**Kick-off: water hydraulic manipulator arm for work submersibles**

Our submersible customers handle tools, valves and samples on the sea bed. They want an arm that runs on sea water, so that a burst hose spills no oil. We need a six-axis arm with a parallel gripper, for work at 3,000 m.

**What it must do**
- Carry 150 kg at full reach. The same load is wanted over the whole sweep; tell me where it can't be had.
- Hold a handle at least 2.1 m from the shoulder pivot.
- Sweep 100° from side to side, and from 25° below level to 75° above.
- Roll the forearm through 240° and swing the wrist through 160°.
- Turn the hand endlessly with at least 250 Nm, for valves and screws.
- Grip the standard T-handle with a 19 mm stem (ISO 13628-8), and loose objects up to 120 mm wide.
- Show the pilot the jaws, and report the angle of every joint that doesn't turn endlessly.

**What it fits**
- It stands at the front edge of the vehicle's deck, on an area of 500 x 300 mm, held by M16 screws from below. The deck is drilled to suit.
- The vehicle's valve group supplies sea water at 21 MPa above ambient through 6 mm lines. It contains the holding locks, and relief valves set at 26 MPa.
- 24 V DC, 1 A at most.
- Mass in air: 140 kg at most.

**Business**
- Five a year, built to order. This is a premium product: reliability on a dive matters more than cost.
- We are a small subsea builder with machining, sheet-metal, welding and assembly shops. Outside suppliers offer castings, forgings, mouldings, extrusions, printed parts, gear cutting, grinding, heat treatment and the usual subsea catalogue parts.

**Design reasoning**

## What 150 kg asks of each joint

The links put the handle 2.35 m from the shoulder pivot (J2) with the elbow at its straightest, 42.5° short of a straight line. The payload then gives 1,500 N x 2.35 m = 3.5 kNm. The arm's own weight adds about 1.15, so J2 needs roughly 4.7 kNm. The elbow (J3) needs about 2.1 kNm with the forearm level. The handle lies 496 mm beyond the wrist pivot (J5), so forearm roll (J4) and wrist swing each need 744 Nm, or about 780 with the hand's weight.

A blow on a locked arm raises the pressure to 26 MPa. The structure has to survive that too.

## Cylinders where a crank is enough

Yaw, shoulder and elbow sweep 120 to 135°, which a cylinder on a lever can cover. The alternative for J2 is a pair of rack pistons. With 55 mm bores they would need a gear of at least 94 mm pitch diameter, plus two racks and four barrels. One 55 mm cylinder does the same work, so cylinders win.

- **J2:** 2,376 mm² x 21 MPa = 49.9 kN. On a lever of 135 mm with the arm level, that is 6.7 kNm, or about 6.0 after friction.
- **J3:** the same bore. The lever is only 48 mm at the straight end: 2.4 kNm, about 2.2 after friction, against 2.1 needed.
- **J1:** a 40 mm bore with a 25 mm rod draws in with 16.1 kN. On 66 mm at mid-range that leaves about 950 Nm.

The shoulder cylinder has a rear eye. The elbow cylinder hangs on trunnions 773 mm from J2. With a rear eye its pivot would move back 164 mm, to 609 mm, and the shoulder cylinder's pin already crosses the arm at 613.

The 55 mm barrels are thinnest at a 2.5 mm neck beside the rear thread: 26 x 27.5 / 2.5 = 286 MPa, against a yield of 830 for grade 5 titanium.

## Racks for roll and wrist, a radial motor for the hand

J4 needs more than 180°, which rules out a simple crank. Vane actuators have long sealing edges, and thin water leaks past them. Two 38 mm rack pistons on a 12-tooth, module 4 gear give 2 x 23.8 kN x 24 mm = 1,140 Nm. About 860 Nm is left at J4, where the rotary seals take their share, and 950 at J5. Both joints use the same block; racks, barrels and gear shafts differ. A PEEK liner behind each rack takes the teeth's 11 kN of side thrust.

The hand turns endlessly. A small motor with a reducer would add more gears to grease and seal from the sea, so I use a slow radial piston motor with no reducer. Ten 33.5 mm plungers with a 15 mm stroke displace 132 cm³ a turn, which gives 440 Nm before friction. In one row, ten bores would meet the 66 mm crankcase at a pitch of 20 mm and run into each other. Two staggered rows of five have 39 mm.

The pressurised plungers load the crank with about 60 kN, half on each bearing. In front is a sealed needle bearing with a static rating of 97 kN. Behind is a PEEK bush at 30 kN / (25 x 24 mm) = 50 MPa.

## Jaws that stay parallel, fed through the crank

Jaws on slideways would need 68 mm of exposed guide each, open to silt. I use bell cranks and guide links instead. The gripper's 40 mm piston sits in the crank's head. One feed runs inside an 8 mm tube, the other around it in the crank's 11 mm bore.

The piston shuts the jaws with 20 kN. Each crank takes half on a 26 mm arm and passes it on over 77 mm: 3.4 kN a jaw. The V notch is 100 mm wide, so it holds a T-handle against about 340 Nm, a little more than the motor's expected 320. The links open the jaws to 136 mm.

## A box that swallows cylinders and hoses

A round tube for the upper arm would need a long slot for the shoulder cylinder to swing out of, and would lose its stiffness in twist. I weld two sides, each a 10 mm truss on a 3 mm web, to a deck and a floor. The cylinders hang below the floor and the hoses run above it. Between 400 and 1,000 mm from J2 the section has about 8.4 million mm⁴, so even the full 4.7 kNm gives only about 50 MPa at the lower edge.

At yaw, the two main bushes stand 82 mm apart. About 4.9 kNm puts 60 kN on each, or 74 MPa on 30 x 27 mm of PEEK. A strap above the upper plate carries a further bush. A blow at 26 MPa brings about 130 MPa, less the strap's share, which must be calculated.

The forearm is a 68 x 7 mm tube. Its flange has twelve M10 screws on an 80 mm circle. An elbow stall at 26 MPa brings about 6.8 kNm there: 4 x 6.8 / (12 x 0.08) = 28 kN on the worst screw, against a proof load of 34.8.

The screws of yoke and wrist lugs reach an estimated 31 kN. M8 screws would yield at 32.9 even in the high-strength class, and with a load hanging from them 6% is too little. So they are M10 of that class, on hard washers: 58 mm² x 900 MPa = 52 kN. An ordinary A4-80 screw looks the same; fitted by mistake, it would still hold 34.8. The yoke's four stand above and below its arm, where their heads clear the forearm when the wrist swings.

## Metals for sea water, processes for five a year

The structure is grade 5 titanium. In steel of the same sizes it would gain over 30 kg and break the mass limit. Folded sheets and covers are grade 2, which takes tight cold bends. Pins, rods, racks and gears are 17-4PH; the teeth are nitrided. Bushes and liners are carbon-filled PEEK, which can run wet. The gripper's slide blocks are phosphor bronze.

Crank and roller are raceways, so they are X30CrMoN15-1 at 58 HRC, the nitrogen-alloyed stainless of the bought needle bearings. 440C is as hard, but pits sooner in the flooded crankcase; this steel can still pit there in time, so a soak test must set the inspection interval.

Five sets a year don't repay casting or forging tools. Plates and lugs are milled, round parts turned, and arm sides and covers laser-cut. Arm bosses carry 1.5 mm of stock, and are faced and bored in line after welding. The price is the shoulder: one block, much of it milled to chips.

## Getting water and signals past the joints

Seven actuators need fourteen lines. Twelve enter the arm under a guide plate above J1. Six must then pass the rolling forearm. Hoses wound round it would twist through 270°, so a distribution shaft carries the water through ring grooves between seven slipper seals, with a cable bore in its middle. At J5 the hand's four hoses pass in one guarded loop, which reaches about 210 mm from the forearm's axis and can snag; it still needs a guard rail.

Five magnetostrictive sensors and a camera draw 5 x 1 W + 3 W = 8 W, or 0.33 A. A cylinder's sensor stands between the water and a dry chamber, and sees up to 300 + 260 = 560 bar, so sensors and connectors are rated for 700.

## Building it, and opening it again

The forearm is screwed to the distribution shaft from behind, before the shaft enters its sleeve. Changing those seals means drawing the forearm out again. Racks are timed to their gear before they get seals and barrels. The wrist cylinder comes down after the hand's motor is in place, with its gear shaft passing through lugs and yoke. The arm's pivot pins are held by set screws in grooves, the elbow cylinder's trunnions by keepers. Those trunnions are pressed in and must be drawn before that cylinder comes out; the yaw cylinder comes out once the upper plate is off.

## Check against the brief

- **150 kg at full reach:** met by calculation at J2 to J5, with the load hanging by its handle in the notch; J3 has only about 5% to spare at its straight end, and J4 about 80 Nm for a load held off centre. If measured friction exceeds my assumption, they need a longer lever and larger racks. Load test to come.
- **150 kg over the whole sweep:** missed. At 75° J2 has a 63 mm lever: 3.2 kNm, or about 2.8 after friction, for about 2.8 needed, so nothing is left over there. Upright, beyond the brief's range, it lifts 115 kg. With the elbow folded past 165° the load falls, to 95 kg at the end. More takes longer levers or larger bores; whether you need it is still to be asked.
- **Reach:** met, 2.35 m to the handle for 2.1.
- **Sweep:** met, 120° in yaw for 100°, and -30 to +90° at the shoulder for -25 to +75°.
- **Roll and wrist swing:** roll met, 270° for 240°. Wrist swing met, 180° for 160°, except with the elbow folded (see below).
- **Hand torque:** about 320 Nm expected for 250; friction to be tested.
- **T-handle and 120 mm objects:** met; the jaws open to 136 mm, and closed on a 19 mm bar their grooves leave 19.7 mm for the stem.
- **Angles:** met, with five sensors.
- **View:** missed at large wrist swings. The camera is fixed to the forearm, and beyond about 67° of swing the jaws pass behind its front; there the pilot needs a camera on the vehicle. Before release the arm's camera must move on to the hand motor's housing, which swings with the jaws, and its cable must cross J5 with the hoses. Still to be worked out are a mount that clears the wrist cylinder, room for the 5 mm cable in the hoses' guard, and the view past the opened jaws. The model doesn't have this change yet: it shows the camera on the forearm.
- **Deck area:** met; turned 16° as it stands, about 453 x 211 mm of 500 x 300, 280 across with the cable loop. Six M16 screws see 8.7 kNm / (3 x 0.132 m) = 22 kN each in a blow; A4-80 holds 94.
- **Supply:** met, 0.33 A of 1 A at 24 V; the water fittings take 6 mm lines.
- **Mass:** 120 kg entered in the model, for 140; parts still to be summed, then weighed.
- **3,000 m:** ratings suit, 700 bar for 560; the dry can and sensor chambers are still to be calculated. Pressure test to come.
- **Cost:** not costed.
- **Reliability on a dive:** not shown; the crank's rear bush and the seals need an endurance run.

Weak spots still open:
- The forearm tube's hose windows see an estimated 675 MPa in an elbow stall at 26 MPa, against 830; to be tested.
- Yaw is weak at its ends when drawing in: 420 Nm at +64°, enough for full load at about 5° of list. If your vehicle lists further, the bore must grow.
- No cylinder has a cushion, so the controller must slow each axis before its end. It must also keep the hand off the upper arm when the elbow is bent past about 145°. In case it fails, cushions must be added or the stops proved by calculation.

design.py (build123d, millimetres) builds the pieces and their assembly, and ends with product, the parts list, where each made piece names the folder of its shop programs. Part 1 of 5:

FILE: design.py
"""Deep-sea manipulator on seawater hydraulics: six axes and a parallel gripper, 21 MPa, 3000 m."""

import functools
import math
from contextlib import contextmanager
from types import SimpleNamespace

from build123d import *


TITANIUM = "titanium grade 5"  # TC4 (Ti-6Al-4V), annealed
SHEET_TITANIUM = "titanium grade 2"  # folded sheet, and the covers that are welded up from it: TC4 doesn't bend cold
STEEL = "stainless steel 17-4PH"  # it bears sea water; aged right through after cutting, or else cut from stock that is sold aged (H1150)
AGED_HRC = 38  # H1025, of distribution shaft, motor cover and crosshead
RACE_STEEL, RACE_HRC = "stainless steel X30CrMoN15-1", 58
BRONZE = "phosphor bronze"
NITROGEN_STEEL = "stainless steel X30CrMoN15-1, hardened"  # of the bought needle bearings
PEEK = "PEEK"  # the bearing grade, filled with carbon fibre

# ---- Fits and standard features
PLAY = 0.06  # running and locating fits, off the shaft
PRESS, SWELL = 0.06, 0.001  # on the outside of a bush; its bore closes by as much, and is turned larger by that and by SWELL for each mm
END_PLAY = 0.1  # beside each thrust face
ANCHOR_PLAY = 0.3  # each side of the yaw cylinder's rear eye, whose long bushes and washers grow with warmth
LEAD = 0.5  # lead-in chamfer
EDGE_BREAK = 0.3  # on the open edges of plates and covers; the solids leave it out
FLANGE = 2  # thrust flange of a bush
PIN, BIG_PIN, YAW_PIN = 25, 38, 30
PIN_SEAT, BIG_PIN_SEAT, YAW_PIN_SEAT = 28, 42, 34  # H7 seats of their bushes
ANCHOR_SEAT = 27  # H7 seat of the thin bushes in the yaw cylinder's rear eye
LOCK, LOCK_GROOVE = 6, (7, 1)  # set screw of a pin, and width and depth of its groove
PORT, PORT_DEPTH, PASSAGE = 8, 7, 4
PITCH = {3: 0.5, 4: 0.7, 5: 0.8, 6: 1, 8: 1.25, 10: 1.5, 12: 1.75, 16: 2}
CLEARANCE = {3: 3.4, 4: 4.5, 5: 5.5, 6: 6.6, 8: 9, 10: 11, 12: 13.5}
HEAD = {3: 5.5, 4: 7, 5: 8.5, 6: 10, 8: 13, 10: 16, 12: 18}  # ISO 4762
KEY = {3: 2.5, 4: 3, 5: 4, 6: 5, 8: 6, 10: 8, 12: 10}
RING_GROOVE = {2.5: (3.4, 2), 2: (2.7, 1.5), 1.5: (2.1, 1.1)}  # O-ring cord, 90 Shore A: width and depth of its groove
SLIPPER, WIDE_SLIPPER = (2.2, 2.45, 1.78, 1), (3.2, 3.75, 2.62, 1.6)  # slipper seals, ISO 7425: groove's width and depth, O-ring's cord, PTFE ring's thickness
SEAL_RAMP, NARROW_GUIDE = (0.5, 1.5), 2.5  # lead-in for a slipper seal: height, length; width of a short piston's guide ring
DOWEL, TIGHT = 10, 0.02  # a dowel is pressed into a hole reamed so much under
SQUARE, SQUARE_LENGTH, SQUARE_R, MASTER_R = 28, 26, 5, 8  # drive square of the gear shafts, its corners and its master corner

# ---- Wet-mate connectors of the micro series
CONNECTOR_THREAD, CONNECTOR_STUD, CONNECTOR_SEAT = (11.11, 1.27), 9.5, (20, 2)  # 7/16-20 UNF
CONNECTOR_HEX, CONNECTOR_BODY, CONNECTOR_TOP, LOCKING_THREAD, LOCKING_SLEEVE, MATED = 19, 15.5, 28, 18, 22, 62
ANGLED = (18.5, 52)  # the low-profile pair: its height, and its reach from the stud
IN_LINE, CLIP, CLIP_FOOT = (20, 25, 52, 115), (12, 2.3), (17, 23, 1.8)  # body, sleeve, length, mated length; a P-clip's width and wall; its screw, its end, its thickness

# ---- Axes, and the pose
BASE_TURN = -16
SHOULDER_AT, ARM_ANGLE, ARM_LENGTH = (103, 156), 19.5, 1250
ELBOW_ANGLE, ELBOW_OFFSET, WRIST_AT = -45, 172, 704
YAW_RANGE, SHOULDER_RANGE, ELBOW_RANGE = [-56, 64], [-30 - ARM_ANGLE, 90 - ARM_ANGLE], [-132.5, 2.5]  # the elbow's piston bottoms before the hand meets the arm
ROLL_RANGE, WRIST_RANGE, JAW_SWING = [-135, 135], [-90, 90], 62

# ---- Base, in its own turned frame round J1
LOWER_TOP, UPPER_BOTTOM, BASE_HEIGHT = 19, 132, 148
SPACER_Z, SPACER_X, BASE_Y = (30, 120), (-199, -131), (-146, 40)
YAW_LEVEL, REAR_PIVOT, REAR_BOSS, NOSE_R, WASHER = 75, (-379, -65), 28.5, 40, 5
BASE_FRONT = [(-115, -76, 70), (0, 0, NOSE_R), (-215, 0, NOSE_R), (*REAR_PIVOT, REAR_BOSS)]
LOWER_CORNER, UPPER_CORNER = (-270, -106, 40), (-365, -140, 6)
LOWER_WINDOW = [(-322, -85, 11), (-222, -95, 11), (-222, -12, 11), (-322, -52, 11)]
UPPER_WINDOW = [(-335, -74, 11), (-222, -74, 11), (-222, 14, 11), (-335, -48, 11)]
FRONT_WINDOW = [(-110, -92, 11), (-58, -40, 11), (-58, -8, 11), (-110, -8, 11)]
MOUNTS = [(x, y) for x in (-105, -225) for y in (-122, 16)] + [(-55, 16), (-285, -116)]  # M16
SPACER_MID = sum(SPACER_X) / 2
SPACER_DOWELS = [(SPACER_MID, BASE_Y[0] + 14), (SPACER_MID, BASE_Y[1] - 14)]
SPACER_SCREWS = [(SPACER_MID + dx, y) for inset in (14, 38) for y in (BASE_Y[0] + inset, BASE_Y[1] - inset) for dx in (-22, 22)]  # M12
SPACER_WINDOW, SPACER_POCKET, SPACER_DOWEL, SPACER_GRIP = (-58, YAW_LEVEL, 144, 64), (50, 67, 3), 16, 15.5
WINDOW_RECESS = (2, 1.5)  # round the spacer's window: width, depth
YAW_LOCK_Z, YAW_LOCK_ANGLE = 9, -44
MANIFOLD_X, MANIFOLD_Y, MANIFOLD_TOP, MANIFOLD_PITCH = (-345, -201), (-108, -92), 185, 18
MANIFOLD_PORTS = sorted((MANIFOLD_X[0] + MANIFOLD_PITCH / 2 * (k + 1), (177, 158)[k % 2]) for k in range(15))
YAW_PORTS, TRUNK_LANE = (5, 7), 2  # the port at the head of the trunk cable's lane is a spare
BASE_CONNECTOR, BASE_CLIPS = -160, (-170, -186)  # on the spacer's far face
MANIFOLD_SCREWS = [(MANIFOLD_X[0] + 7, sum(MANIFOLD_Y) / 2), (MANIFOLD_X[1] - 7, sum(MANIFOLD_Y) / 2)]

# ---- Shoulder, round J1
SHOULDER_HALF, LUG_R, SHOULDER_TOP = 93, 28, 184.5
YAW_LUGS = ((LOWER_TOP + 0.5, 50), (100, UPPER_BOTTOM - 0.5))
WALL_BACK, WALL_STEP, WALL_FRONT = 41, 46, 62
YAW_LEVER, LOWER_PIN, LEVER_LOCK_Z = (-12, -65), (144, 27), 117
FORK_IN, FORK_OUT, FORK_THIN, FORK_ROOT, FORK_TOP, FORK_STEP, FORK_R = 22, 50, 42, 90, 130, (53, 64), 26.5
STRAP_Z, STRAP_R, STRAP_LEVEL, STRAP_DOWEL = (BASE_HEIGHT + 0.5, 167), 26, 158, 6
STRAP_SCREWS, STRAP_DOWELS = ([(s * y, STRAP_LEVEL) for s in (-1, 1)] for y in (8, 20))
GUIDE_POSTS, POST_HEIGHT, GUIDE_SHEET, GUIDE_X, GUIDE_HALF = [(54, -51), (54, 51)], 22, 3, (-83, 64), 58

# ---- Cylinders, along their axis from the barrel's rear end
BIG = SimpleNamespace(od=68, bore=55, rod=36, barrel=354, flange=6, insert=56, piston=50, rod_length=310, rod_bore=(22, 246), seal=(10, 7),
                      gland_thread=60, cap_thread=63, nose=60, rod_thread=24, rear=-49, wall=-18, lid=8, chamber=46, screw=5, screw_r=28.5,
                      screw_angles=(-45, 0, 45, 135, 180, 225), probe=294, rear_pin=-105.5, eye=52, flats=(30, 10))
SMALL = SimpleNamespace(od=55, bore=40, rod=25, barrel=197, flange=5, insert=43, piston=36, rod_length=165, rod_bore=(14.5, 130), seal=(8, 5),
                        gland_thread=45, cap_thread=50, nose=47, rod_thread=16, rear=-42, wall=-16, lid=6, chamber=36, screw=5, screw_r=23,
                        screw_angles=[s * a for s in (1, -1) for a in (22, 64, 90, 116, 158)], probe=164, rear_pin=-87, eye=39, flats=(21, 8))
FINE = 1.5  # pitch of the large threads; a sensor housing is screwed tight on its barrel and marked before the two are drilled, so that their ports line up
SOCKET, GUIDE_RING, SEAL_ROOM, CAP_PORT, SENSOR_PORT = 22, (6, 1.5), 0.2, -5.5, -8.5  # the last from the wall that holds the sensor
TRUNNION_AT, COLLAR, COLLAR_FLAT, COLLAR_HALF, TRUNNION_SEAT, STOP_TUBE = 58.5, (116, 44), 55, 50, (24, 23), 21
ROD_EYE_R, REAR_EYE, YAW_ROD_EYE, YAW_REAR_EYE = 22, (30, 30), (25, 24), (18.5, 32)  # radius, thickness
EYE_FLAT, EYE_TAPER, WAIST_R = 20, 30, 6.5  # the yaw cylinder's rear eye: width of its flats and its waist; slope and fillets toward the waist
NUT = (36, 19, 3)  # across flats, height, washer
SENSOR_THREAD, MAGNET, GREASE_SCREW = 14, (20, 10, 5), 7
MAGNET_DEPTH = 15  # of its pocket: on a bottomed piston the magnet stays 26 from the sensor's flange, whose first 25 don't read
FACE_CORD = 1.5  # the O-ring under the shoulder of each sensor and connector

# ---- Upper arm, from J2 along the arm
ARM_IN, WEB, FRAME, DECK, ARM_TOP = 60, 3, 10, 2, 116
ARM_OUT = ARM_IN + WEB + FRAME
CYLINDER_PIN, TRUNNION = (613, -13), (773, 0)
ARM_OUTLINE = [(-33, -22.5, 32), (28, -46, 40), (112, -46, 5), (133, -74, 8), (251, -74, 8), (272, -46, 5), (962, -46, 60), (1283, -176, 29),
               (1283, 19, 33), (1116, ARM_TOP, 6), (109, ARM_TOP, 18), (47, 41, 10), (-33, 28, 32)]
ARM_WINDOWS = [
    [(45, -7, 5), (156, -7, 5), (231, 87, 5), (121, 87, 5)],
    [(193, -7, 4), (252, -7, 4), (223, 32, 4)],
    [(297, -17, 12), (445, -17, 10), (530, 87, 5), (281, 87, 8), (247, 45, 22)],
    [(481, -17, 5), (577, -17, 6), (595, 16, 28), (793, 33, 28), (819, -17, 8), (843, -17, 10), (929, 87, 5), (566, 87, 10)],
    [(879, -17, 5), (967, -17, 30), (1247, -128, 18), (1192, 39, 6), (1107, 87, 4), (964, 87, 10)]]
LOBE_WINDOW, BEZEL = [(139, -69, 9), (245, -69, 9), (262, -40, 9), (120, -40, 9)], (6, 5)  # its rim's width and thickness
ARM_BOSSES = {"shoulder": ((0, 0), 50, 36, 45, PIN_SEAT), "cylinder": (CYLINDER_PIN, 56, 43, REAR_EYE[1] / 2 + FLANGE + END_PLAY, BIG_PIN),
              "trunnion": (TRUNNION, 44, 32, COLLAR_FLAT + FLANGE + END_PLAY, PIN_SEAT), "elbow": ((ARM_LENGTH, 0), 56, 43, 46 + END_PLAY, BIG_PIN)}  # place, diameter, spigot, inner face, bore
BOSS_LOCK_Y, WELD_GAP, WELD_STOCK = 53, 0.3, 1.5  # the stock stays on each face and in the bore of a boss until the arm is welded
DECK_LINE = [(88, 83), (111, 112), (1116, 112)]
FLOOR_Z, FLOOR_HUMP = 24, 72  # the floor rises over the tail of the elbow's cylinder
FLOOR_LINE = [(260, FLOOR_Z), (600, FLOOR_Z, 4), (635, FLOOR_HUMP, 6), (735, FLOOR_HUMP, 6), (920, FLOOR_Z, 4), (975, FLOOR_Z)]
FLOOR_HATCH, FLOOR_HOLES = (328, 446, -39, 39, 10), [(528, 38, FLOOR_Z), (700, 38, FLOOR_HUMP)]  # for the junction can and the cylinders' lines
BULKHEADS, BULKHEAD, BULKHEAD_Z, HOSE_NOTCH = (300, 560, 940), 4, (FLOOR_Z, 110), (104, 12)
GROMMET, EDGE_GUARD = (35, 28, 38, 2), (96, 6, 2)  # hole, bore, flange, its thickness; length, height, wall
KEEPER, KEEPER_SCREWS, KEEPER_ROOT = 3, (-21, -34), 20
CAN_Z, CAN, CAN_STEP, CAN_FLOOR, CAN_LID, CAN_MOUNT, CAN_SCREW_R, CAN_PORT_R = 61.5, (74, 58, 48), (64, 3), 12, 8, 25, 33, 18.5  # junction can
BOARD, BOARD_SCREW_R, BOARD_SPACER = (50, 1.6, 9), 19, 5  # diameter, thickness, cable hole
BOARD_PLUGS = [(10, 13), (-10, 13), (-10, -13), (10, -13), (17, 0)]  # J3, J4, wrist, J2, trunk

# ---- Elbow and forearm, along the forearm's axis from the foot of J3
ELBOW_PIN = (127, -137)
SLEEVE_X, SLEEVE_HALF, SLEEVE_BAR, SLEEVE_HEEL = (-28, 158), 42, 116, (48, 20)
CHEEK_Y, CHEEK_LEDGE, CHEEK_LOW_OUT, CHEEK_STEP = (SLEEVE_HALF, 54), 30, 44, (-104, -120)
CHEEK_OUTLINE = [(SLEEVE_X[0], -206, 27), (SLEEVE_X[1], -163, 28), (SLEEVE_X[1], -12, 5), (70, -12, 20), (40, 36, 10), (SLEEVE_X[0], 36, 5)]
CHEEK_WINDOW = [(33, -178, 5), (109, -161, 8), (100, -129, 5), (17, -129, 8), (17, -146, 5), (31, -157, 10)]
CHEEK_POCKETS = [([(-9, -120, 5), (44, -46, 5), (-9, -46, 5)], 14), ([(140, -120, 5), (140, -46, 5), (86, -46, 5)], 14), ([(2, -130, 0), (128, -130, 0), (65, -42, 6)], 7)]
CHEEK_BEVEL = 2  # round the middle pocket
COVER_SCREWS = [(98 + 15 * k, z) for k in range(4) for z in (-24, -35)]
CHEEK_SCREWS, CHEEK_DOWEL = [(2, -32), (24, -32), (2, 25), (24, 25)], (60, -32)
SPINDLE, SPINDLE_SEAT, SPINDLE_COLLAR, SPINDLE_FLANGE, SPINDLE_PILOT, CABLE_BORE = 56, 60, 63, 97, 58, 17  # distribution shaft
SPINDLE_BACK, SPINDLE_FACE, SPINDLE_END, SPINDLE_WELL = 171, 185, 188, (53, 184)  # its flange and pilot, and the well in which the fittings stand
CHANNEL_PITCH, CHANNEL_R, CHANNEL_D, CHANNEL_Y = 10, 18, 7, 12
CHANNELS = [129 - CHANNEL_PITCH * k for k in range(6)]
CLIP_AT, SLEEVE_RECESS, SLEEVE_BORE, PORT_RELIEF = -23.1, (68, 9), SPINDLE + 0.14, (3.4, 0.5, 1.2)  # the relief's floor, depth and ramp
ROOT_SCREW, ROOT_SCREW_R, ROOT_SCREWS, ROOT_DOWEL, ROOT_DOWEL_R = 10, 40, 12, 6, 43
ROOT_PLATE, ROOT_HUB, FOREARM_TUBE = 16, 10, (68, 7)
ELBOW_COVER = [(-110, -39, 4), (-81, -58, 2), (159, -58, 2), (159, 57, 2), (21, 57, 25), (-30, 108, 2), (-30, 164, 4), (-110, 164, 4)]
COVER = 2
FOREARM_HALF, FOREARM_SHEET, FOREARM_TOP, FOREARM_X, ROOF_END, SEAM = 52, 3, 56, (163, 659), 612, 0.3
FOREARM_EDGE = [(FOREARM_X[0], -59), (221, -59), (236, -39), (493, -39), (516, -72), (FOREARM_X[1], -72), (FOREARM_X[1], 43)]
END_PLATE_X, END_PLATE_TOP, END_SCREW_X, END_SCREWS = (649, FOREARM_X[1]), 90, 654, [19 * k for k in range(-2, 3)]
END_PAD, TUBE_X = [(0, 0, FOREARM_TUBE[0] / 2 + 5), (40, 38, 5), (-40, 38, 5)], (SPINDLE_FACE + ROOT_PLATE + ROOT_HUB, END_PLATE_X[0] - 8)
ROOF_SCREWS = [(SPINDLE_FACE + ROOT_PLATE / 2, y) for y in (-36, 36)]
TOP_WINDOW, SIDE_WINDOW = (480, 70, 26), (560, 80, 30)  # hose ways: middle, length, width
ROOF_WINDOW, WALL_HOLE = (510, 0, 110, 66), (575, 0)  # the same in the cover
HOUSING_ROWS, HOUSING_ROW, NUT_STRIP = [(316, -27), (407, 45)], [24 * k for k in range(5)], (10, 5)
HOUSING_SCREWS = [(x + dx, z) for x, z in HOUSING_ROWS for dx in HOUSING_ROW]
HOUSING_FRONT, HOUSING_TOP = 833, 186
HOUSING = [(286, -37, 5), (430, -37, 40), (583, 90, 30), (808, 90, 2), (HOUSING_FRONT, 115, 2), (HOUSING_FRONT, 174, 4), (821, HOUSING_TOP, 4), (549, HOUSING_TOP, 30)]
CAMERA_Z, CAMERA_SCREW_R = 144, 25

# ---- Swing cylinders of J4 and J5, round the gear's axis with the racks at z = 0
MODULE, TEETH, PRESSURE_ANGLE, SHIFT, BACKLASH, ROOT_FILLET, GEAR_HALF, GEAR_SHANK = 4, 12, 25, 0.25, 0.12, 1.5, 18, 36
FLANK_HRC, FLANK_DEPTH = 60, 0.15  # the plasma-nitrided skin of all their teeth; the same heat ages the core
PITCH_R = MODULE * TEETH / 2
TIP_R = PITCH_R + (1 + SHIFT) * MODULE
RACK_BORE, RACK_Y, BARREL_OD, BARREL_START, BARREL_END, SENSOR_NOSE = 38, 28, 42, 28.4, 12, 21
RACK_DATUM = RACK_Y - PITCH_R - SHIFT * MODULE  # from the rack's axis toward the gear
BARREL_FLANGE, BARREL_SCREWS = (BARREL_OD + 0.4, 59, 7, 6), [(x, y) for x in (-13.5, 13.5) for y in (-23.5, 23.5)]  # width, height, thickness, corner
BLOCK, BLOCK_Z, BLOCK_RIB, GEAR_ROOM = (40, 51), (-30, 35), (48, 6.5), 2 * TIP_R + 1
BLOCK_SCREWS, BLOCK_DOWELS, BLOCK_GRIP = [(-40, 0), (40, 0)], [(31, 30), (-31, -30)], 48
LINER_LIP, LINER_SCREW = 5, 4.7  # how far a liner reaches past its screw; the depth of that screw's head
RACK_BODY, RACK_PLAY = 37.2, 0.24  # between its heads a rack runs on its liner, which stands 0.4 proud of the barrels; its heads' play in them
ROLL = SimpleNamespace(half=92.5, gaps=6, reach=161.5)
SWING = SimpleNamespace(half=74, gaps=4, reach=124)
RACK_HEAD, RACK_RING, RACK_GUIDE, PROBE_OFFSET, PROBE_HOLE, PROBE_PLUG = 8, 2, 5.7, 10, 8, (9, 10)
RACK_MAGNET, CARRIER = (13, 6, 3), (15, 8, 6)  # the magnet's carrier: diameter, height, spigot
WRIST_RACK_Z = 137

# ---- Wrist, round J5
HUB_R, HUB_Z, YOKE_HALF, WRIST_LUG_R, WRIST_LUG_HALF, WRIST_SEAT = 26.5, (-19, 36), 19, 34, 40, 40
LOWER_LUG_Z, LUG_FOOT, UPPER_LUG_Z = (-72, HUB_Z[0] - 0.5), 13, (HUB_Z[1] + 0.5, 52, 91)
LOWER_LUG_SCREWS = [(y, z) for y in (-26, 26) for z in (-42, -61)]  # M10, as are the upper lug's and the yoke's
UPPER_LUG_SCREWS = [(y, z) for y in (-28, 28) for z in (61, 80)]
LUG_DOWEL_Y, LUG_FLAT, LUG_CORNER, YOKE_ARM, YOKE_BEVEL = 13, 29, 15, 27.5, (4, 14)  # the bevel of the arm's long edges, and where it begins
MOTOR_AT, YOKE_DISC, YOKE_SCREWS = 57, (118, 11), [(28, 41), (-28, 41), (-28, -41), (28, -41)]
YOKE_DOWELS, MOTOR_DOWEL = [(0, 28), (0, -28)], 8

# ---- Wrist motor, along its axis from the rear face, x to the far side
MOTOR_OD, SHROUD_WALL, NOSE_OD = 142, 4, 108
COVER_END, BLOCK_START, BLOCK_END, NOSE_END, CRANK_END, GLAND_END, FRAME_START = 50, 54, 194, 249.5, 250, 260, 270
ROWS, SHROUD_SCREW_Z = (93, 155), (64, 183)
PLUNGERS = [(18 + 36 * k, ROWS[k % 2]) for k in range(10)]
PLUNGER, THROW, ECCENTRIC, ROLLER, CRANKCASE, NEEDLE, ROLLER_END = 33.5, 7.5, 40, (45, 50), 66, 23.8, (3.6, 1)
GREASE_RING = (1.5, 1.3, 1.3)  # the O-ring in each end of the roller: cord, depth of its groove, place
ROLLER_Z = (ROWS[0] - NEEDLE / 2 - 0.2 - ROLLER_END[0], ROWS[1] + NEEDLE / 2 + 0.2 + ROLLER_END[0])
SHOE_ROD, SHOE_HEAD, SHOE_NECK, SHOE_SOLE, SHOE_WIDTH, SHOE_CORNER = 34.5, 13, 8.4, 17, 26, (3.5, 4.5)  # SHOE_ROD: from the eccentric's axis to that of the shoe's head
PLUNGER_Z, SKIRT, SPRING_POCKET, SPRING_FLOOR, SPRING_ROOF = (-3, 12.5), (30, 6), 19, 9.5, 3.5  # heights over the shoe's head; the roof over the cap's seat
CAP_THREAD, CAP_DEPTH, CAP_OD, CAP_MOUTH, CAP_SEAT, GALLERY = 36, 7.5, 40, 36.5, 64.2, 52.8
PLUNGER_RING, PLUNGER_PLAY = 9, 0.2  # the seal passes the core of the cap's thread untouched
FEED_R, FEED_D, CROSS_Z, KIDNEY_R, DRAIN = 56.7, 7, 66, 21, (25.5, 3)
FEED_PLUG, CROSS_PLUG = (8, 8.5), (5, 5.5)  # expander plugs: diameter, length
BREATHER, BREATHER_ANGLES = (8, 4), (70, 250)  # sintered filters in the crankcase's drains: diameter, length
REAR_JOURNAL, REAR_SEAT, REAR_FLANGE = 25, 28, 35
CRANK_FILLET = 2  # where the rear journal meets the eccentric
FRONT_BEARING, INNER_RING, RACE = (55, 80, 25), 63, 0.01  # NA4911, sealed; the eccentric lies RACE under its size
CASE_Z, COLLAR_Z, CRANK_COLLAR, CRANK_HEAD, CRANK_HEAD_SEAT, BLOCK_HUB = (76, 175), (202, 208), 78, 70, 74, 33
BEARING_END, ECCENTRIC_Z = CASE_Z[1] + FRONT_BEARING[2], (CASE_Z[0] + 0.1, ROLLER_Z[1] + ROLLER_END[1] + 0.2)
CRANK_SQUARE, SQUARE_Z, CRANK_TAIL, FEED_TUBE = 20, 43, (18, 23.5), (8, 1.5, 17, 238)
TUBE_TIGHT = 0.03  # the feed tube is pressed into a seat so much under
TAIL_RINGS = (26, 40.3)  # the seals on the crank's tail: in the cover, in the distributor
VALVE, VALVE_FLOORS, VALVE_Z, VALVE_RINGS = (38, 50), (31.6, 41), (33, 42), (35.5, 45)  # stub and head of the distributor: their chambers' floors, backs and seals, which lie 2.4 and more inside their bores
VALVE_FACE, KIDNEY, KIDNEY_FEED = (5.5, 1), (2.5, 2.5, 7.5), (2, 10.7, 33, 18)  # width, height; width, depth, angle of its ends; drill, radius at the back, slant, depth
WAVE_SPRING = (26, 32, 0.4, 2)  # bore, diameter, sheet, fitted height; 4 high when free
COVER_SCREW_R, COVER_SCREW_ANGLES, NOSE_SCREW_R, NOSE_SCREWS = 44, (36, 72, 108, 144, 216, 252, 288, 324), 47, 8
COVER_SCREW_SEAT, FEED_WELL = 20, (5, 13)  # where the cover's screws bear; diameter and floor of the well behind the feed tube
MOTOR_PORTS = [(18, 15, 0), (18, 31, 18), (-18, 21.5, 7), (-18, 40, 23)]  # angle, z, inner radius: shut jaws, turn, open jaws, turn back
WINDOW, SLOT = (42, 10), (43, 8, 9)

# ---- Gripper, along the tool's axis from the frame's flange
GRIP_BORE, GRIP_ROD, GRIP_FLOOR, GRIP_PLAY = 40, 18, 204, 0.2
GRIP_PISTON, PISTON_RINGS = 13, (3.5, 9)  # its length; its seal and its guide ring
GLAND_START, GLAND_RECESS, GLAND_RINGS = CRANK_END - 7, (26, 3.5), (250.5, 256)
TUBE_PLAY, TUBE_GROOVE, BACK_UP = 0.1, (3.9, 4.7, 1.65), 1  # the feed tube's O-ring lies between two back-up rings: their groove's place, width and depth
GRIP_SCREWS, GRIP_DOWELS = [(x, y) for x in (-10.5, 10.5) for y in (-25.5, 25.5)], [(-27.5, 0), (27.5, 0)]
PIVOT_X, OUTER_Z, INNER_Z, LINK, TAIL = 45, 38, 11.5, 77, (-4, -26)
CRANK_HALF, CRANK_HUB_HALF, CRANK_FACET, SIDE_PLAY = 11, 19, 9.5, 0.2  # the crosshead is as thick as a crank's arm
FRAME_Y, LINK_Y, TEE_Y = (19.2, 28), (28.3, 42.3), (42.6, 49)
FRAME_HALF, FRAME_NOSE, TEE_STEM, TEE_HEAD = 46, 56, 7, (33, 22)  # the head of the T-shaped lug: where it begins, half its height
FRAME_WINDOW = [(0, TEE_STEM, 4.5), (TEE_HEAD[0], TEE_STEM, 4.5), (TEE_HEAD[0], 20, 20), (36.5, 33, 4.5), (0, 33, 4.5)]
CRANK_PIN, JAW_PIN, SMALL_PIN, EYE_WALL, RUN = 12, 14, 8, 1, 0.05
CROSS_BACK, CROSS_NECK, CROSS_PIN_X, ROD_END_X, SLIDE_BLOCK = 5, 15.5, 16, 26, (12, 14)
NOTCH_X, NOTCH_HALF, NOTCH_ANGLE = 47, 7.5, 82
NOTCH_DEPTH = NOTCH_HALF / math.tan(math.radians(NOTCH_ANGLE / 2))
JAW_OUTLINE = [(-10, 0), (NOTCH_X - NOTCH_HALF, 0), (NOTCH_X, NOTCH_DEPTH), (NOTCH_X + NOTCH_HALF, 0), (87, 0), (87, 5), (22, 47), (-10, 47, 3)]  # from its pins
JAW_RIB, JAW_TIP_X, JAW_BAR, JAW_BEVEL = (14, 22), 32, 14, 8
JAW_HALF, JAW_TIP_HALF, JAW_WEB, JAW_EARS = 52, 45, 11, 23.5  # 100 wide at the notch
JAW_CORNER = 5.2  # of the pockets beside the web
STEM_GROOVE, SERRATION, SERRATIONS = (16, 4), (3.5, 1), (20, 27, 34, 60, 67, 74, 81)  # width and depth; the groove takes the stem of a 19 mm T-handle, ISO 13628-8
TAIL_R, TAIL_ANGLE = math.hypot(*TAIL), math.degrees(math.atan2(-TAIL[0], -TAIL[1]))
GRIP_STROKE, TAIL_RISE = TAIL_R * math.sin(math.radians(JAW_SWING - TAIL_ANGLE)) - TAIL[0], -TAIL_R * math.cos(math.radians(JAW_SWING - TAIL_ANGLE)) - TAIL[1]
PISTON_START = GLAND_START - GRIP_STROKE - GRIP_PISTON  # wide open, the piston stands on its gland and the linkage is free of load

X, Y, Z = Vector(1, 0, 0), Vector(0, 1, 0), Vector(0, 0, 1)
CUT = Mode.SUBTRACT


# ================================================================ Sketches and features
FEATURES = []  # profiles, threads and holes of the piece in hand; its programs are written from them


def piece(make):
    """Builds a piece once, and keeps its list of features with it."""
    @functools.cache
    @functools.wraps(make)
    def built(*sizes):
        FEATURES.clear()
        shape = make(*sizes)
        shape.features = list(FEATURES)
        return shape
    return built


def polar(r, angle):
    return r * math.cos(math.radians(angle)), r * math.sin(math.radians(angle))


def circle_of(r, count, first=0):
    return [polar(r, first + 360 / count * k) for k in range(count)]


def joined(spans):
    """A face from spans (start, middle or None, end), with straight lines between them."""
    edges = []
    for (a, middle, b), following in zip(spans, spans[1:] + spans[:1]):
        if middle is not None:
            edges.append(Edge.make_three_point_arc(a, middle, b))
        if (following[0] - b).length > 1e-6:
            edges.append(Edge.make_line(b, following[0]))
    return Face(Wire(edges))


def outline(corners, inset=0):
    """A polygon through corners (x, y, radius). With inset, an anticlockwise one shrinks by so much."""
    points, spans = [Vector(c[0], c[1]) for c in corners], []
    for k, (corner, p) in enumerate(zip(corners, points)):
        u, v = (points[k - 1] - p).normalized(), (points[(k + 1) % len(points)] - p).normalized()
        half, inward, convex = math.radians(u.get_angle(v)) / 2, (u + v).normalized(), math.copysign(1, v.cross(u).Z)
        p, r = p + inward * (convex * inset / math.sin(half)), corner[2] - convex * inset if len(corner) > 2 and corner[2] else 0
        spans.append((p + u * (r / math.tan(half)), p + inward * (r / math.sin(half) - r), p + v * (r / math.tan(half))) if r > 0 else (p, None, p))
    return joined(spans)


def belt(circles):
    """The outline that runs anticlockwise round circles (x, y, radius); a negative radius is hollow."""
    normals = []
    for a, b in zip(circles, circles[1:] + circles[:1]):
        normals.append(math.atan2(b[1] - a[1], b[0] - a[0]) - math.acos((a[2] - b[2]) / math.dist(a[:2], b[:2])))
    spans = []
    for k, (x, y, r) in enumerate(circles):
        sweep = (normals[k] - normals[k - 1]) % math.tau if r > 0 else -((normals[k - 1] - normals[k]) % math.tau)
        a, middle, b = (Vector(x + r * math.cos(normals[k - 1] + f * sweep), y + r * math.sin(normals[k - 1] + f * sweep)) for f in (0, 0.5, 1))
        spans.append((a, middle if r else None, b))
    return joined(spans)


def oblong(x0, x1, y0, y1, r=0):
    return outline([(x0, y0, r), (x1, y0, r), (x1, y1, r), (x0, y1, r)])


def square(width, r):
    return oblong(-width / 2, width / 2, -width / 2, width / 2, r)


def keyed_square(width):
    """A drive square with one master corner, so that it goes together one way only."""
    h = width / 2
    return outline([(-h, -h, SQUARE_R), (h, -h, SQUARE_R), (h, h, MASTER_R), (-h, h, SQUARE_R)])


def disc(d, x=0, y=0):
    return Pos(x, y) * Face(Wire.make_circle(d / 2))


def slot(x, y, length, width):
    return belt([(x - (length - width) / 2, y, width / 2), (x + (length - width) / 2, y, width / 2)])


def hexagon(flats, first=30):
    return outline(circle_of(flats / math.sqrt(3), 6, first))


def plan(sketch, z0, z1, mode=Mode.ADD):
    """Extrudes a sketch in x and y from z0 to z1."""
    extrude(Pos(0, 0, z0) * sketch, z1 - z0, Z, mode=mode)


def side(sketch, y0, y1, mode=Mode.ADD):
    """Extrudes a sketch in x and z from y0 to y1."""
    extrude(Plane.XZ.offset(-y0) * sketch, y1 - y0, Y, mode=mode)


def front(sketch, x0, x1, mode=Mode.ADD):
    """Extrudes a sketch in y and z from x0 to x1."""
    extrude(Plane.YZ.offset(x0) * sketch, x1 - x0, X, mode=mode)


def turn(*stations, lead=LEAD):
    """Revolves stations (diameter, z, chamfer) about z: outward at the low end, up the outside, back down the bore. Square outer corners get a lead-in."""
    points, profile = [Vector(s[0] / 2, s[1]) for s in stations], []
    for k, (station, p) in enumerate(zip(stations, points)):
        u, v = points[k - 1] - p, points[(k + 1) % len(points)] - p
        sharp = p.X > 0 and v.cross(u).Z > 0 and abs(u.dot(v)) < 1e-6 and min(u.length, v.length) > 2.4 * lead
        c = station[2] if len(station) > 2 else lead * sharp
        profile += [p + u.normalized() * c, p + v.normalized() * c] if c else [p]
    profile = [(round(p.X, 6), round(p.Y, 6)) for p, q in zip(profile, profile[1:] + profile[:1]) if (p - q).length > 1e-6]
    FEATURES.append(dict(kind="profile", points=profile))
    revolve(Plane.XZ * Face(Wire.make_polygon(profile)), Axis.Z)


def round_shoulder(part, d, z, r):
    """Fillets the corner where a journal d runs into the shoulder at z."""
    FEATURES.append(dict(kind="fillet", z=z, r=r))
    fillet(part.edges().filter_by(GeomType.CIRCLE).sort_by_distance((d / 2, 0, z))[0], r)


def groove(d, depth, z, width):
    """Stations of a groove whose middle is at z; a negative depth lies in a bore."""
    way = math.copysign(width / 2, depth)
    return [(d, z - way, 0), (d - 2 * depth, z - way, 0), (d - 2 * depth, z + way, 0), (d, z + way, 0)]


def ring_groove(d, z, cord=2.5, inside=False, play=PLAY):
    """Stations of an O-ring's groove, in a shaft for a bore d or in a bore for a shaft d."""
    width, depth = RING_GROOVE[cord]
    return groove(d + play, play / 2 - depth, z, width) if inside else groove(d - play, depth - play / 2, z, width)


def slipper_groove(d, z, inside=False, play=PLAY, size=SLIPPER):
    """The same for a slipper seal."""
    width, depth, *_ = size
    return groove(d + play, play / 2 - depth, z, width) if inside else groove(d - play, depth - play / 2, z, width)


def guide_groove(d, z, play, inside=False):
    """The same for a narrow guide ring."""
    width, depth = NARROW_GUIDE + 0.2, GUIDE_RING[1]
    return groove(d + play, play / 2 - depth, z, width) if inside else groove(d - play, depth - play / 2, z, width)


def seal_mouth(d, z):
    """Stations of the ramp that leads a slipper seal down into a bore d, whose mouth is at z."""
    height, length = SEAL_RAMP
    return [(d + 2 * height, z), (d, z - length)]


def face_groove(d):
    """Stations of the O-ring's groove in a shoulder at z = 0, round a stud d."""
    (width, depth), bore = RING_GROOVE[FACE_CORD], d + 1
    return [(bore, 0, 0), (bore, depth, 0), (bore + 2 * width, depth, 0), (bore + 2 * width, 0, 0)]


def thread(d, pitch, z0, z1, male=True):
    FEATURES.append(dict(kind="thread", d=d, pitch=pitch, at=(0, 0, z0), to=(0, 0, z1), male=male))


def sunk(kind, points, way, steps, **sizes):
    """Cuts a hole at each point, along way, through steps (diameter, depth)."""
    cutter = Solid.revolve(Plane.XZ * Face(Wire.make_polygon([(0, steps[0][1]), *((d / 2, z) for d, z in steps), (0, steps[-1][1])])), 360, Axis.Z)
    FEATURES.extend(dict(kind=kind, at=tuple(p), way=tuple(Vector(way).normalized()), **sizes) for p in points)
    add([Plane(p, z_dir=way) * cutter for p in points], mode=CUT)


def drill(points, way, d, depth, through=False):
    sunk("drill", points, way, [(d, 0), (d, depth + 0.5 * through)], d=d, depth=depth, through=through)


def spot_face(points, way, d, depth):
    sunk("flat", points, way, [(d, 0), (d, depth)], d=d, depth=depth, through=False)


def lead_in(points, way, d, size=LEAD):
    sunk("cone", points, way, [(d + 2 * size, 0), (d - 0.4, size + 0.2)], d=d, depth=size, through=False)


def ream(points, way, d, depth, through=False, both=False, lead=True):
    """An H7 bore with a lead-in at its mouth, or at both ends."""
    steps = [(d, 0), (d, depth + 0.5)] if through or both else [(d, 0), (d, depth), (d - 0.3, depth), (d - 0.3, depth + 0.6)]
    sunk("ream", points, way, steps, d=d, depth=depth, through=through or both)
    if lead:
        lead_in(points, way, d)
    if both:
        lead_in([Vector(p) + Vector(way) * depth for p in points], -Vector(way), d)


def tap(points, way, d, depth, pitch=None, through=False, core=None):
    """A tapped hole; a blind one is drilled three pitches deeper."""
    pitch = pitch or PITCH[d]
    core = depth if through else core or depth + 3 * pitch
    minor = round(d - pitch + 0.01, 1)
    steps = [(d, 0), (d, depth + 0.5)] if through else [(d, 0), (d, depth), (minor, depth), (minor, core)]
    sunk("tap", points, way, steps, d=d, depth=depth, through=through, pitch=pitch, minor=minor, core=core)


def connector_port(points, way, depth):
    tap(points, way, CONNECTOR_THREAD[0], depth, CONNECTOR_THREAD[1], through=True)


def clear(points, way, screw, depth, head=0):
    """Clearance holes for a socket screw, counterbored head deep."""
    drill(points, way, CLEARANCE[screw], depth, True)
    if head:
        spot_face(points, way, HEAD[screw] + 1, head)


def countersink(points, way, screw, depth):
    """Clearance holes for ISO 10642 screws, whose heads lie 0.2 under the face."""
    clear(points, way, screw, depth)
    lead_in(points, way, CLEARANCE[screw], round((2.24 * screw - CLEARANCE[screw]) / 2 + 0.2, 2))


def port(at, way, depth, d=PASSAGE):
    """A water port, and its passage to that depth."""
    tap([at], way, PORT, PORT_DEPTH, 1, core=PORT_DEPTH + 2)
    rest = depth - PORT_DEPTH - 2
    sunk("drill", [Vector(at) + Vector(way) * (PORT_DEPTH + 2)], way, [(d, 0), (d, rest), (0.1, rest + 0.3 * d)], d=d, depth=rest, through=False)


def at_z(points, z):
    return [(x, y, z) for x, y in points]


def at_y(points, y):
    return [(x, y, z) for x, z in points]


def at_x(points, x):
    return [(x, y, z) for y, z in points]

def folded(line, thickness):
    """The edge view of a strip whose outer face runs along line (x, z, radius), with the metal on its right."""
    points, inner = [Vector(p[0], p[1]) for p in line], []
    for k, p in enumerate(points):
        ways = [(b - a).normalized() for a, b in zip(points[max(k - 1, 0):k + 1], points[max(k, 1):k + 2])]
        normal = sum((Vector(w.Y, -w.X) for w in ways), Vector()).normalized()
        q = p + normal * (thickness / normal.dot(Vector(ways[0].Y, -ways[0].X)))
        inner.append((q.X, q.Y, line[k][2] + math.copysign(thickness, ways[0].cross(ways[1]).Z)) if len(ways) == 2 else (q.X, q.Y))
    FEATURES.append(dict(kind="fold", line=line, thickness=thickness))
    return outline([line[0][:2], *line[1:-1], line[-1][:2], *inner[::-1]])


def gear_outline():
    """Involute teeth with round roots, one of them on +y."""
    slope = math.radians(PRESSURE_ANGLE)
    base, root, thickness = PITCH_R * math.cos(slope), TIP_R - 2.25 * MODULE, MODULE * (math.pi / 2 + 2 * SHIFT * math.tan(slope)) - BACKLASH
    involute = lambda r: math.degrees(math.tan(math.acos(base / r)) - math.acos(base / r)) if r > base else 0
    half = lambda r: math.degrees(thickness / 2 / PITCH_R) + involute(PITCH_R) - involute(r)
    arcs, spans = [(base, (2 * base + PITCH_R) / 3, PITCH_R), (PITCH_R, (PITCH_R + TIP_R) / 2, TIP_R)], []
    for k in range(TEETH):
        on = lambda r, flank, out=0: Vector(*polar(r, 90 + 360 / TEETH * k + flank * (half(r) + math.degrees(out / r))))
        rising = lambda flank: [(on(root, flank, ROOT_FILLET), on(root + 0.3 * ROOT_FILLET, flank, 0.3 * ROOT_FILLET), on(base, flank)), *([on(r, flank) for r in arc] for arc in arcs)]
        spans += rising(-1) + [arc[::-1] for arc in rising(1)[::-1]]
    return joined(spans)


# ================================================================ Bushes and pins
def free_bore(d):
    """The bore that a bush is turned to, so that it runs on d once it is pressed in."""
    return round(d + PRESS + SWELL * d, 2)


def bush(d, seat, length, flange_d, flange=FLANGE, lead=LEAD, mouth=LEAD):
    """A flanged bush for a shaft d; the flange's underside is at z = 0."""
    bore = free_bore(d)
    with BuildPart() as part:
        turn((bore, -length, 0.3), (seat + PRESS, -length), (seat + PRESS, 0), (flange_d, 0, 0), (flange_d, flange, 0.3), (bore, flange, mouth), lead=lead)
    return part.part


def sleeve(bore, od, length, lead=0.4):
    with BuildPart() as part:
        turn((bore, 0), (od, 0), (od, length), (bore, length), lead=lead)
    return part.part


def thin_bush(d, length):
    """A plain bush of the gripper, for a dowel d."""
    return sleeve(free_bore(d + RUN / 2), d + 2 * EYE_WALL + PRESS, length, 0.2)


def pin(d, length, lock):
    """A pivot pin from z = 0, with the groove of its set screw at lock."""
    with BuildPart() as part:
        turn((0, 0), (d - PLAY, 0, 2), *groove(d - PLAY, LOCK_GROOVE[1] - PLAY / 2, lock, LOCK_GROOVE[0]), (d - PLAY, length, 2), (0, length))
    return part.part


@piece
def make_pin_bush():
    return bush(PIN, PIN_SEAT, 14, 35)


@piece
def make_big_pin_bush():
    return bush(BIG_PIN, BIG_PIN_SEAT, 14, 52)


@piece
def make_yaw_bush():
    return bush(YAW_PIN, YAW_PIN_SEAT, 27, 44)


@piece
def make_short_bush():
    return bush(YAW_PIN, YAW_PIN_SEAT, 9, 41)


@piece
def make_lever_bush():
    return bush(PIN, PIN_SEAT, 11.5, 46, YAW_LEVEL - YAW_LUGS[0][1] - YAW_ROD_EYE[1] / 2 - END_PLAY)


@piece
def make_anchor_bush():
    return bush(PIN, ANCHOR_SEAT, 15.5, 32, YAW_LEVEL - SPACER_Z[0] - WASHER - YAW_REAR_EYE[1] / 2 - ANCHOR_PLAY, lead=0.3)


@piece
def make_anchor_washer():
    return sleeve(PIN + 0.5, 2 * REAR_BOSS, WASHER)


@piece
def make_spindle_bush():
    return bush(SPINDLE, SPINDLE_SEAT, 20, 66)


@piece
def make_wrist_bush():
    return bush(GEAR_SHANK, WRIST_SEAT, 24, 49)


@piece
def make_roller_bush():
    """It keeps the needles in the roller and takes the roller's thrust; its O-ring keeps their grease in and the water out."""
    (length, flange), (cord, depth, at), bore, seat = ROLLER_END, GREASE_RING, free_bore(ECCENTRIC), ROLLER[0] + PRESS
    with BuildPart() as part:
        turn((bore, -length), (seat, -length), (seat, 0), (ROLLER[1] - 1, 0, 0), (ROLLER[1] - 1, flange), (bore, flange),
             *groove(bore, (bore - ECCENTRIC) / 2 - depth, -at, RING_GROOVE[cord][0]), lead=0.3)
    return part.part


@piece
def make_crank_bush():
    """The crank's rear bearing; its mouth clears the journal's fillet. The valve's leakage, which is filtered water, flushes it."""
    return bush(REAR_JOURNAL, REAR_SEAT, CASE_Z[0] - FLANGE - COVER_END, REAR_FLANGE, mouth=CRANK_FILLET)


@piece
def make_nose_bush():
    return bush(CRANK_HEAD, CRANK_HEAD_SEAT, 39, FRONT_BEARING[1] - 1)


@piece
def make_thrust_washer():
    with BuildPart() as part:
        plan(disc(FRONT_BEARING[1] - 0.6) - disc(INNER_RING + 3), 0, COLLAR_Z[0] - BEARING_END)
    return part.part


@piece
def make_link_bush():
    return thin_bush(CRANK_PIN, 2 * CRANK_HUB_HALF)


@piece
def make_eye_bush():
    return thin_bush(CRANK_PIN, LINK_Y[1] - LINK_Y[0])


@piece
def make_jaw_bush():
    return thin_bush(JAW_PIN, LINK_Y[1] - LINK_Y[0])


@piece
def make_yaw_pin():
    d, top = YAW_PIN - PLAY, STRAP_Z[1] + FLANGE + END_PLAY
    with BuildPart() as part:
        turn((0, 1), (d, 1, 1), *groove(d, LOCK_GROOVE[1] - PLAY / 2, YAW_LOCK_Z, LOCK_GROOVE[0]), (d, top), (42, top), (42, top + 3, 1.5), (0, top + 3))
    return part.part


@piece
def make_anchor_pin():
    return pin(PIN, BASE_HEIGHT - 2, YAW_LOCK_Z - 1)


@piece
def make_lever_pin():
    return pin(PIN, YAW_LUGS[1][1] - YAW_LUGS[0][0] - 2, LEVER_LOCK_Z - YAW_LUGS[0][0] - 1)


@piece
def make_shoulder_pin():
    return pin(PIN, 2 * SHOULDER_HALF, 2 * SHOULDER_HALF - 9)


@piece
def make_shoulder_rod_pin():
    return pin(PIN, 2 * FORK_OUT, 2 * FORK_OUT - 14)


@piece
def make_elbow_rod_pin():
    return pin(PIN, 2 * CHEEK_LOW_OUT, 2 * CHEEK_LOW_OUT - 11)


@piece
def make_arm_pin():
    return pin(BIG_PIN, 2 * ARM_OUT, ARM_OUT + BOSS_LOCK_Y)


@piece
def make_trunnion_pin():
    """Pressed into the barrel's collar up to its shoulder; it runs in a bush in the plane of the arm's side."""
    d, seat, inner, end = PIN - PLAY, TRUNNION_SEAT[0] + 2 * TIGHT, COLLAR_FLAT - TRUNNION_SEAT[1] + 0.5, ARM_OUT + KEEPER + 3
    with BuildPart() as part:
        turn((0, inner), (seat, inner, 1), (seat, COLLAR_FLAT), (d, COLLAR_FLAT, 0), *groove(d, (d - KEEPER_ROOT) / 2, ARM_OUT + KEEPER / 2, KEEPER + 0.6), (d, end, 1), (0, end))
    return part.part


@piece
def make_keeper():
    with BuildPart() as part:
        plan(belt([(KEEPER_SCREWS[1], 0, 8), (-4, -11, 0), (-4, 11, 0)]), 0, KEEPER)
        plan(disc(KEEPER_ROOT + 0.6), 0, KEEPER, CUT)
        for x in KEEPER_SCREWS:
            plan(disc(CLEARANCE[5], x), 0, KEEPER, CUT)
    return part.part


# ================================================================ Base and shoulder
def base_plate(corner, window, outer, inner, pad):
    """A plate between the heights outer and inner, with the spacer's pad and the rear boss standing to pad."""
    way = Z * math.copysign(1, pad - outer)
    with BuildPart() as part:
        plan(belt(BASE_FRONT + [corner]), *sorted((outer, inner)))
        plan(oblong(*SPACER_X, *BASE_Y), *sorted((inner, pad)))
        plan(disc(2 * REAR_BOSS - 1, *REAR_PIVOT), *sorted((inner, pad)))
        for opening in (window, FRONT_WINDOW):
            plan(outline(opening), 0, BASE_HEIGHT, CUT)
        ream([(0, 0, inner)], -way, YAW_PIN, abs(inner - outer), both=True)
        ream([(*REAR_PIVOT, pad)], -way, PIN, abs(pad - outer), both=True)
        ream(at_z(SPACER_DOWELS, pad), -way, SPACER_DOWEL + RUN, SPACER_DOWEL + 2)
        clear(at_z(SPACER_SCREWS, outer), way, 12, abs(pad - outer), abs(pad - outer) - SPACER_GRIP)
        if outer < inner:
            tap(at_z(MOUNTS, inner), -way, 16, inner, through=True)
            tap([(*polar(NOSE_R, YAW_LOCK_ANGLE), YAW_LOCK_Z)], -Vector(*polar(1, YAW_LOCK_ANGLE)), LOCK, NOSE_R - YAW_PIN / 2 + 0.5, through=True)
            tap([(REAR_PIVOT[0] - REAR_BOSS, REAR_PIVOT[1], YAW_LOCK_Z)], X, LOCK, REAR_BOSS - PIN / 2 + 0.5, through=True)
        else:
            clear(at_z(MANIFOLD_SCREWS, inner), -way, 6, outer - inner, 6)
    return part.part


@piece
def make_lower_plate():
    return base_plate(LOWER_CORNER, LOWER_WINDOW, 0, LOWER_TOP, SPACER_Z[0])


@piece
def make_upper_plate():
    return base_plate(UPPER_CORNER, UPPER_WINDOW, BASE_HEIGHT, UPPER_BOTTOM, SPACER_Z[1])


@piece
def make_base_spacer():
    w, h, depth = SPACER_POCKET
    x, z, r = w / 2 - 9, h / 2 - 9, 9
    waisted = Pos(SPACER_MID, YAW_LEVEL) * belt([(x, -z, r), (x + 44, 0, -40), (x, z, r), (-x, z, r), (-x - 44, 0, -40), (-x, -z, r)])
    with BuildPart() as part:
        plan(oblong(*SPACER_X, *BASE_Y, 6), *SPACER_Z)
        front(slot(*SPACER_WINDOW), *SPACER_X, CUT)
        front(slot(*SPACER_WINDOW[:2], *(size + 2 * WINDOW_RECESS[0] for size in SPACER_WINDOW[2:])), SPACER_X[1] - WINDOW_RECESS[1], SPACER_X[1], CUT)
        side(waisted, BASE_Y[0], BASE_Y[0] + depth, CUT)
        tap([(x, BASE_Y[1], YAW_LEVEL - CLIP_FOOT[0]) for x in BASE_CLIPS], -Y, 5, 11)
        for z, way in zip(SPACER_Z, (Z, -Z)):
            tap(at_z(SPACER_SCREWS[:4], z), way, 12, 17.5, core=20.5)
            tap(at_z(SPACER_SCREWS[4:], z), way, 12, 26.5, through=True)  # into the window
            ream(at_z(SPACER_DOWELS, z), way, SPACER_DOWEL - TIGHT, SPACER_DOWEL)
    return part.part


@piece
def make_hose_manifold():
    with BuildPart() as part:
        side(outline([(MANIFOLD_X[0], BASE_HEIGHT), (MANIFOLD_X[1], BASE_HEIGHT), (MANIFOLD_X[1], MANIFOLD_TOP, 8), (MANIFOLD_X[0], MANIFOLD_TOP, 8)]), *MANIFOLD_Y)
        tap(at_y(MANIFOLD_PORTS, MANIFOLD_Y[0]), Y, PORT, MANIFOLD_Y[1] - MANIFOLD_Y[0], 1, through=True)
        tap(at_z(MANIFOLD_SCREWS, BASE_HEIGHT), Z, 6, 12)
    return part.part


@piece
def make_shoulder():
    bottom, top, cheek = YAW_LUGS[0][0], YAW_LUGS[1][1], ARM_OUT + FLANGE + END_PLAY
    cheeks = belt([(WALL_BACK, bottom, 0), (WALL_STEP, bottom + LUG_R, LUG_R), (165, 48, -90), (*SHOULDER_AT, SHOULDER_TOP - SHOULDER_AT[1]),
                   (WALL_STEP, SHOULDER_TOP, 0), (WALL_STEP, top, 0), (WALL_BACK, top, 0)])
    fork = belt([(WALL_STEP, bottom, 0), (75, bottom - 90, -90), (*LOWER_PIN, FORK_R), (230, 127, -105), (125, FORK_TOP, 0), (WALL_STEP, FORK_TOP, 0)])
    lugs = belt([(WALL_STEP, -SHOULDER_HALF, 0), (WALL_STEP, 70, 0), (WALL_BACK, 70, 0), (WALL_BACK - 12, 58, -12), (0, 0, 32), (*YAW_LEVER, LUG_R)])
    with BuildPart() as part:
        side(cheeks, -SHOULDER_HALF, SHOULDER_HALF)
        side(oblong(WALL_FRONT, 200, 0, 200), -cheek, cheek, CUT)
        side(fork, -FORK_OUT, FORK_OUT)
        for s in (-1, 1):
            front(outline([(s * FORK_OUT, FORK_STEP[0]), (s * 60, FORK_STEP[0]), (s * 60, 140), (s * FORK_THIN, 140), (s * FORK_THIN, FORK_STEP[1], 12)]), WALL_FRONT, 200, CUT)
        side(oblong(FORK_ROOT, 200, -10, 140), -FORK_IN, FORK_IN, CUT)
        for z0, z1 in YAW_LUGS:
            plan(lugs, z0, z1)
        ream([(0, 0, bottom)], Z, YAW_PIN_SEAT, top - bottom, through=True, lead=False)
        for z, way in ((bottom, Z), (top, -Z)):
            spot_face([(0, 0, z)], way, 45, FLANGE - 0.4)
            lead_in([Vector(0, 0, z) + way * (FLANGE - 0.4)], way, YAW_PIN_SEAT)
        ream([(*YAW_LEVER, bottom)], Z, PIN, top - bottom, both=True)
        ream(at_y([LOWER_PIN], -FORK_OUT), Y, PIN, 2 * FORK_OUT, both=True)
        ream(at_y([SHOULDER_AT], -SHOULDER_HALF), Y, PIN, 2 * SHOULDER_HALF, both=True)
        clear(at_x(STRAP_SCREWS, WALL_FRONT), -X, 8, WALL_FRONT - WALL_STEP)
        ream(at_x(STRAP_DOWELS, WALL_FRONT), -X, STRAP_DOWEL + TIGHT, WALL_FRONT - WALL_STEP, through=True, lead=False)
        tap(at_z(GUIDE_POSTS, SHOULDER_TOP), -Z, 8, 13)
        tap([(SHOULDER_AT[0], SHOULDER_HALF - 9, SHOULDER_TOP)], -Z, LOCK, 16.5, through=True)
        tap([(LOWER_PIN[0], FORK_OUT - 14, LOWER_PIN[1] - FORK_R)], Z, LOCK, FORK_R - PIN / 2 + 0.5, through=True)
        tap([(YAW_LEVER[0], -SHOULDER_HALF, LEVER_LOCK_Z)], Y, LOCK, 16, through=True)
    return part.part


@piece
def make_yaw_strap():
    with BuildPart() as part:
        plan(belt([(0, 0, STRAP_R), (WALL_STEP - 6, -STRAP_R + 1, 6), (WALL_STEP - 6, STRAP_R - 1, 6)]), *STRAP_Z)
        ream([(0, 0, STRAP_Z[1])], -Z, YAW_PIN_SEAT, STRAP_Z[1] - STRAP_Z[0], both=True)
        tap(at_x(STRAP_SCREWS, WALL_STEP), -X, 8, 16)
        ream(at_x(STRAP_DOWELS, WALL_STEP), -X, STRAP_DOWEL - TIGHT, 10)
    return part.part


@piece
def make_hose_guide():
    with BuildPart() as part:
        plan(belt([(GUIDE_X[0] + GUIDE_HALF, 0, GUIDE_HALF), (GUIDE_X[1] - 6, 5 - GUIDE_HALF, 6), (GUIDE_X[1] - 6, GUIDE_HALF - 5, 6)]), 0, GUIDE_SHEET)
        for post in GUIDE_POSTS:
            plan(disc(CLEARANCE[8], *post), 0, GUIDE_SHEET, CUT)
    return part.part


# ================================================================ Cylinders
def rod_port(c):
    return c.barrel - c.insert - 4.5


def piston_rings(c):
    """Middles of a piston's rear seal, guide ring and front seal."""
    return 3 + (c.seal[1] + SEAL_ROOM) / 2, c.piston / 2 - 2, c.piston - 8.5 - (c.seal[1] + SEAL_ROOM) / 2


def gland_rings(c):
    """Middles of a gland's seal, guide ring, wiper and outer O-ring, from the barrel's end."""
    return 4.5 + c.seal[1] / 2 - c.insert, -16, -8, -25


def barrel(c, collar=False):
    ring = [(c.od, TRUNNION_AT - COLLAR[1] / 2), (COLLAR[0], TRUNNION_AT - COLLAR[1] / 2, 2), (COLLAR[0], TRUNNION_AT + COLLAR[1] / 2, 2), (c.od, TRUNNION_AT + COLLAR[1] / 2)]
    with BuildPart() as part:
        turn((c.bore, 0, 1.2), (c.nose - PLAY, 0), (c.nose - PLAY, 9), (c.cap_thread, 9, 1), (c.cap_thread, SOCKET, 0), (c.nose, SOCKET), (c.nose, SOCKET + 4), (c.od, SOCKET + 4),
             *(ring if collar else []), (c.od, c.barrel), (c.gland_thread, c.barrel), (c.gland_thread, c.barrel - 15, 0), (c.gland_thread + 0.4, c.barrel - 15, 0),
             (c.gland_thread + 0.4, c.barrel - 19, 0), (c.bore, c.barrel - 19, 1.2))
        thread(c.cap_thread, FINE, 9, SOCKET)
        thread(c.gland_thread, FINE, c.barrel, c.barrel - 15, male=False)
        tap([(c.od / 2, 0, rod_port(c))], -X, PORT, (c.od - c.bore) / 2 + 0.3, 1, through=True)
        for s in (-1, 1) if collar else ():
            front(oblong(-40, 40, 0, 100), *sorted((s * COLLAR_FLAT, s * 60)), CUT)
            side(oblong(-40, 40, 0, 100), *sorted((s * COLLAR_HALF, s * 60)), CUT)
            ream([(s * COLLAR_FLAT, 0, TRUNNION_AT)], -s * X, *TRUNNION_SEAT, lead=False)
    return part.part


def gland(c):
    seal, guide, wiper, static = gland_rings(c)
    bore, gap = c.rod + 0.4, 0.2
    with BuildPart() as part:
        turn((bore, -c.insert), (c.bore - PLAY, -c.insert, 1), *ring_groove(c.bore, static), (c.bore - PLAY, -15), (c.gland_thread, -15, 1), (c.gland_thread, -3, 0),
             (c.gland_thread - 2.4, -3), (c.gland_thread - 2.4, 0), (c.od, 0), (c.od, c.flange), (bore, c.flange), *ring_groove(c.rod, wiper, 2, True, 2 * gap),
             *groove(bore, gap - GUIDE_RING[1], guide, GUIDE_RING[0] + 0.2), *groove(bore, gap - c.seal[0] / 2, seal, c.seal[1] + SEAL_ROOM))
        thread(c.gland_thread, FINE, -15, -3)
        drill(at_z(circle_of((c.od + c.rod) / 4 + 1, 6, 30), c.flange), -Z, 4, c.flange - 2.5)  # for a pin spanner
        for s in (-1, 1):
            drill([(s * c.od / 2, 0, c.flange / 2)], -s * X, 3, 3)  # for a hook spanner
    return part.part


def piston(c):
    rear, guide, ahead = piston_rings(c)
    od, gap, pilot, end = c.bore - 0.4, 0.2, c.rod_thread + 2, c.piston
    with BuildPart() as part:
        turn((MAGNET[0] + 0.1, 0), (od, 0), *groove(od, c.seal[0] / 2 - gap, rear, c.seal[1] + SEAL_ROOM), *groove(od, GUIDE_RING[1] - gap, guide, GUIDE_RING[0] + 0.2),
             *groove(od, c.seal[0] / 2 - gap, ahead, c.seal[1] + SEAL_ROOM), (od, end - 4), (od - 5, end - 4), (od - 5, end), (pilot - PLAY, end), *ring_groove(pilot, end + 3.5, 2),
             (pilot - PLAY, end + 6.5, 0), (c.rod_thread - 2.2, end + 6.5), (c.rod_thread - 2.2, end + 9.5), (c.rod_thread, end + 9.5, 0), (c.rod_thread, end + 23, 1),
             (MAGNET[1], end + 23, 0), (MAGNET[1], MAGNET_DEPTH), (MAGNET[0] + 0.1, MAGNET_DEPTH))
        thread(c.rod_thread, FINE, end + 23, end + 9.5)
        drill(at_z(circle_of(c.bore / 4 + 5, 2), 0), Z, 3, 2)  # for a pin spanner
    return part.part
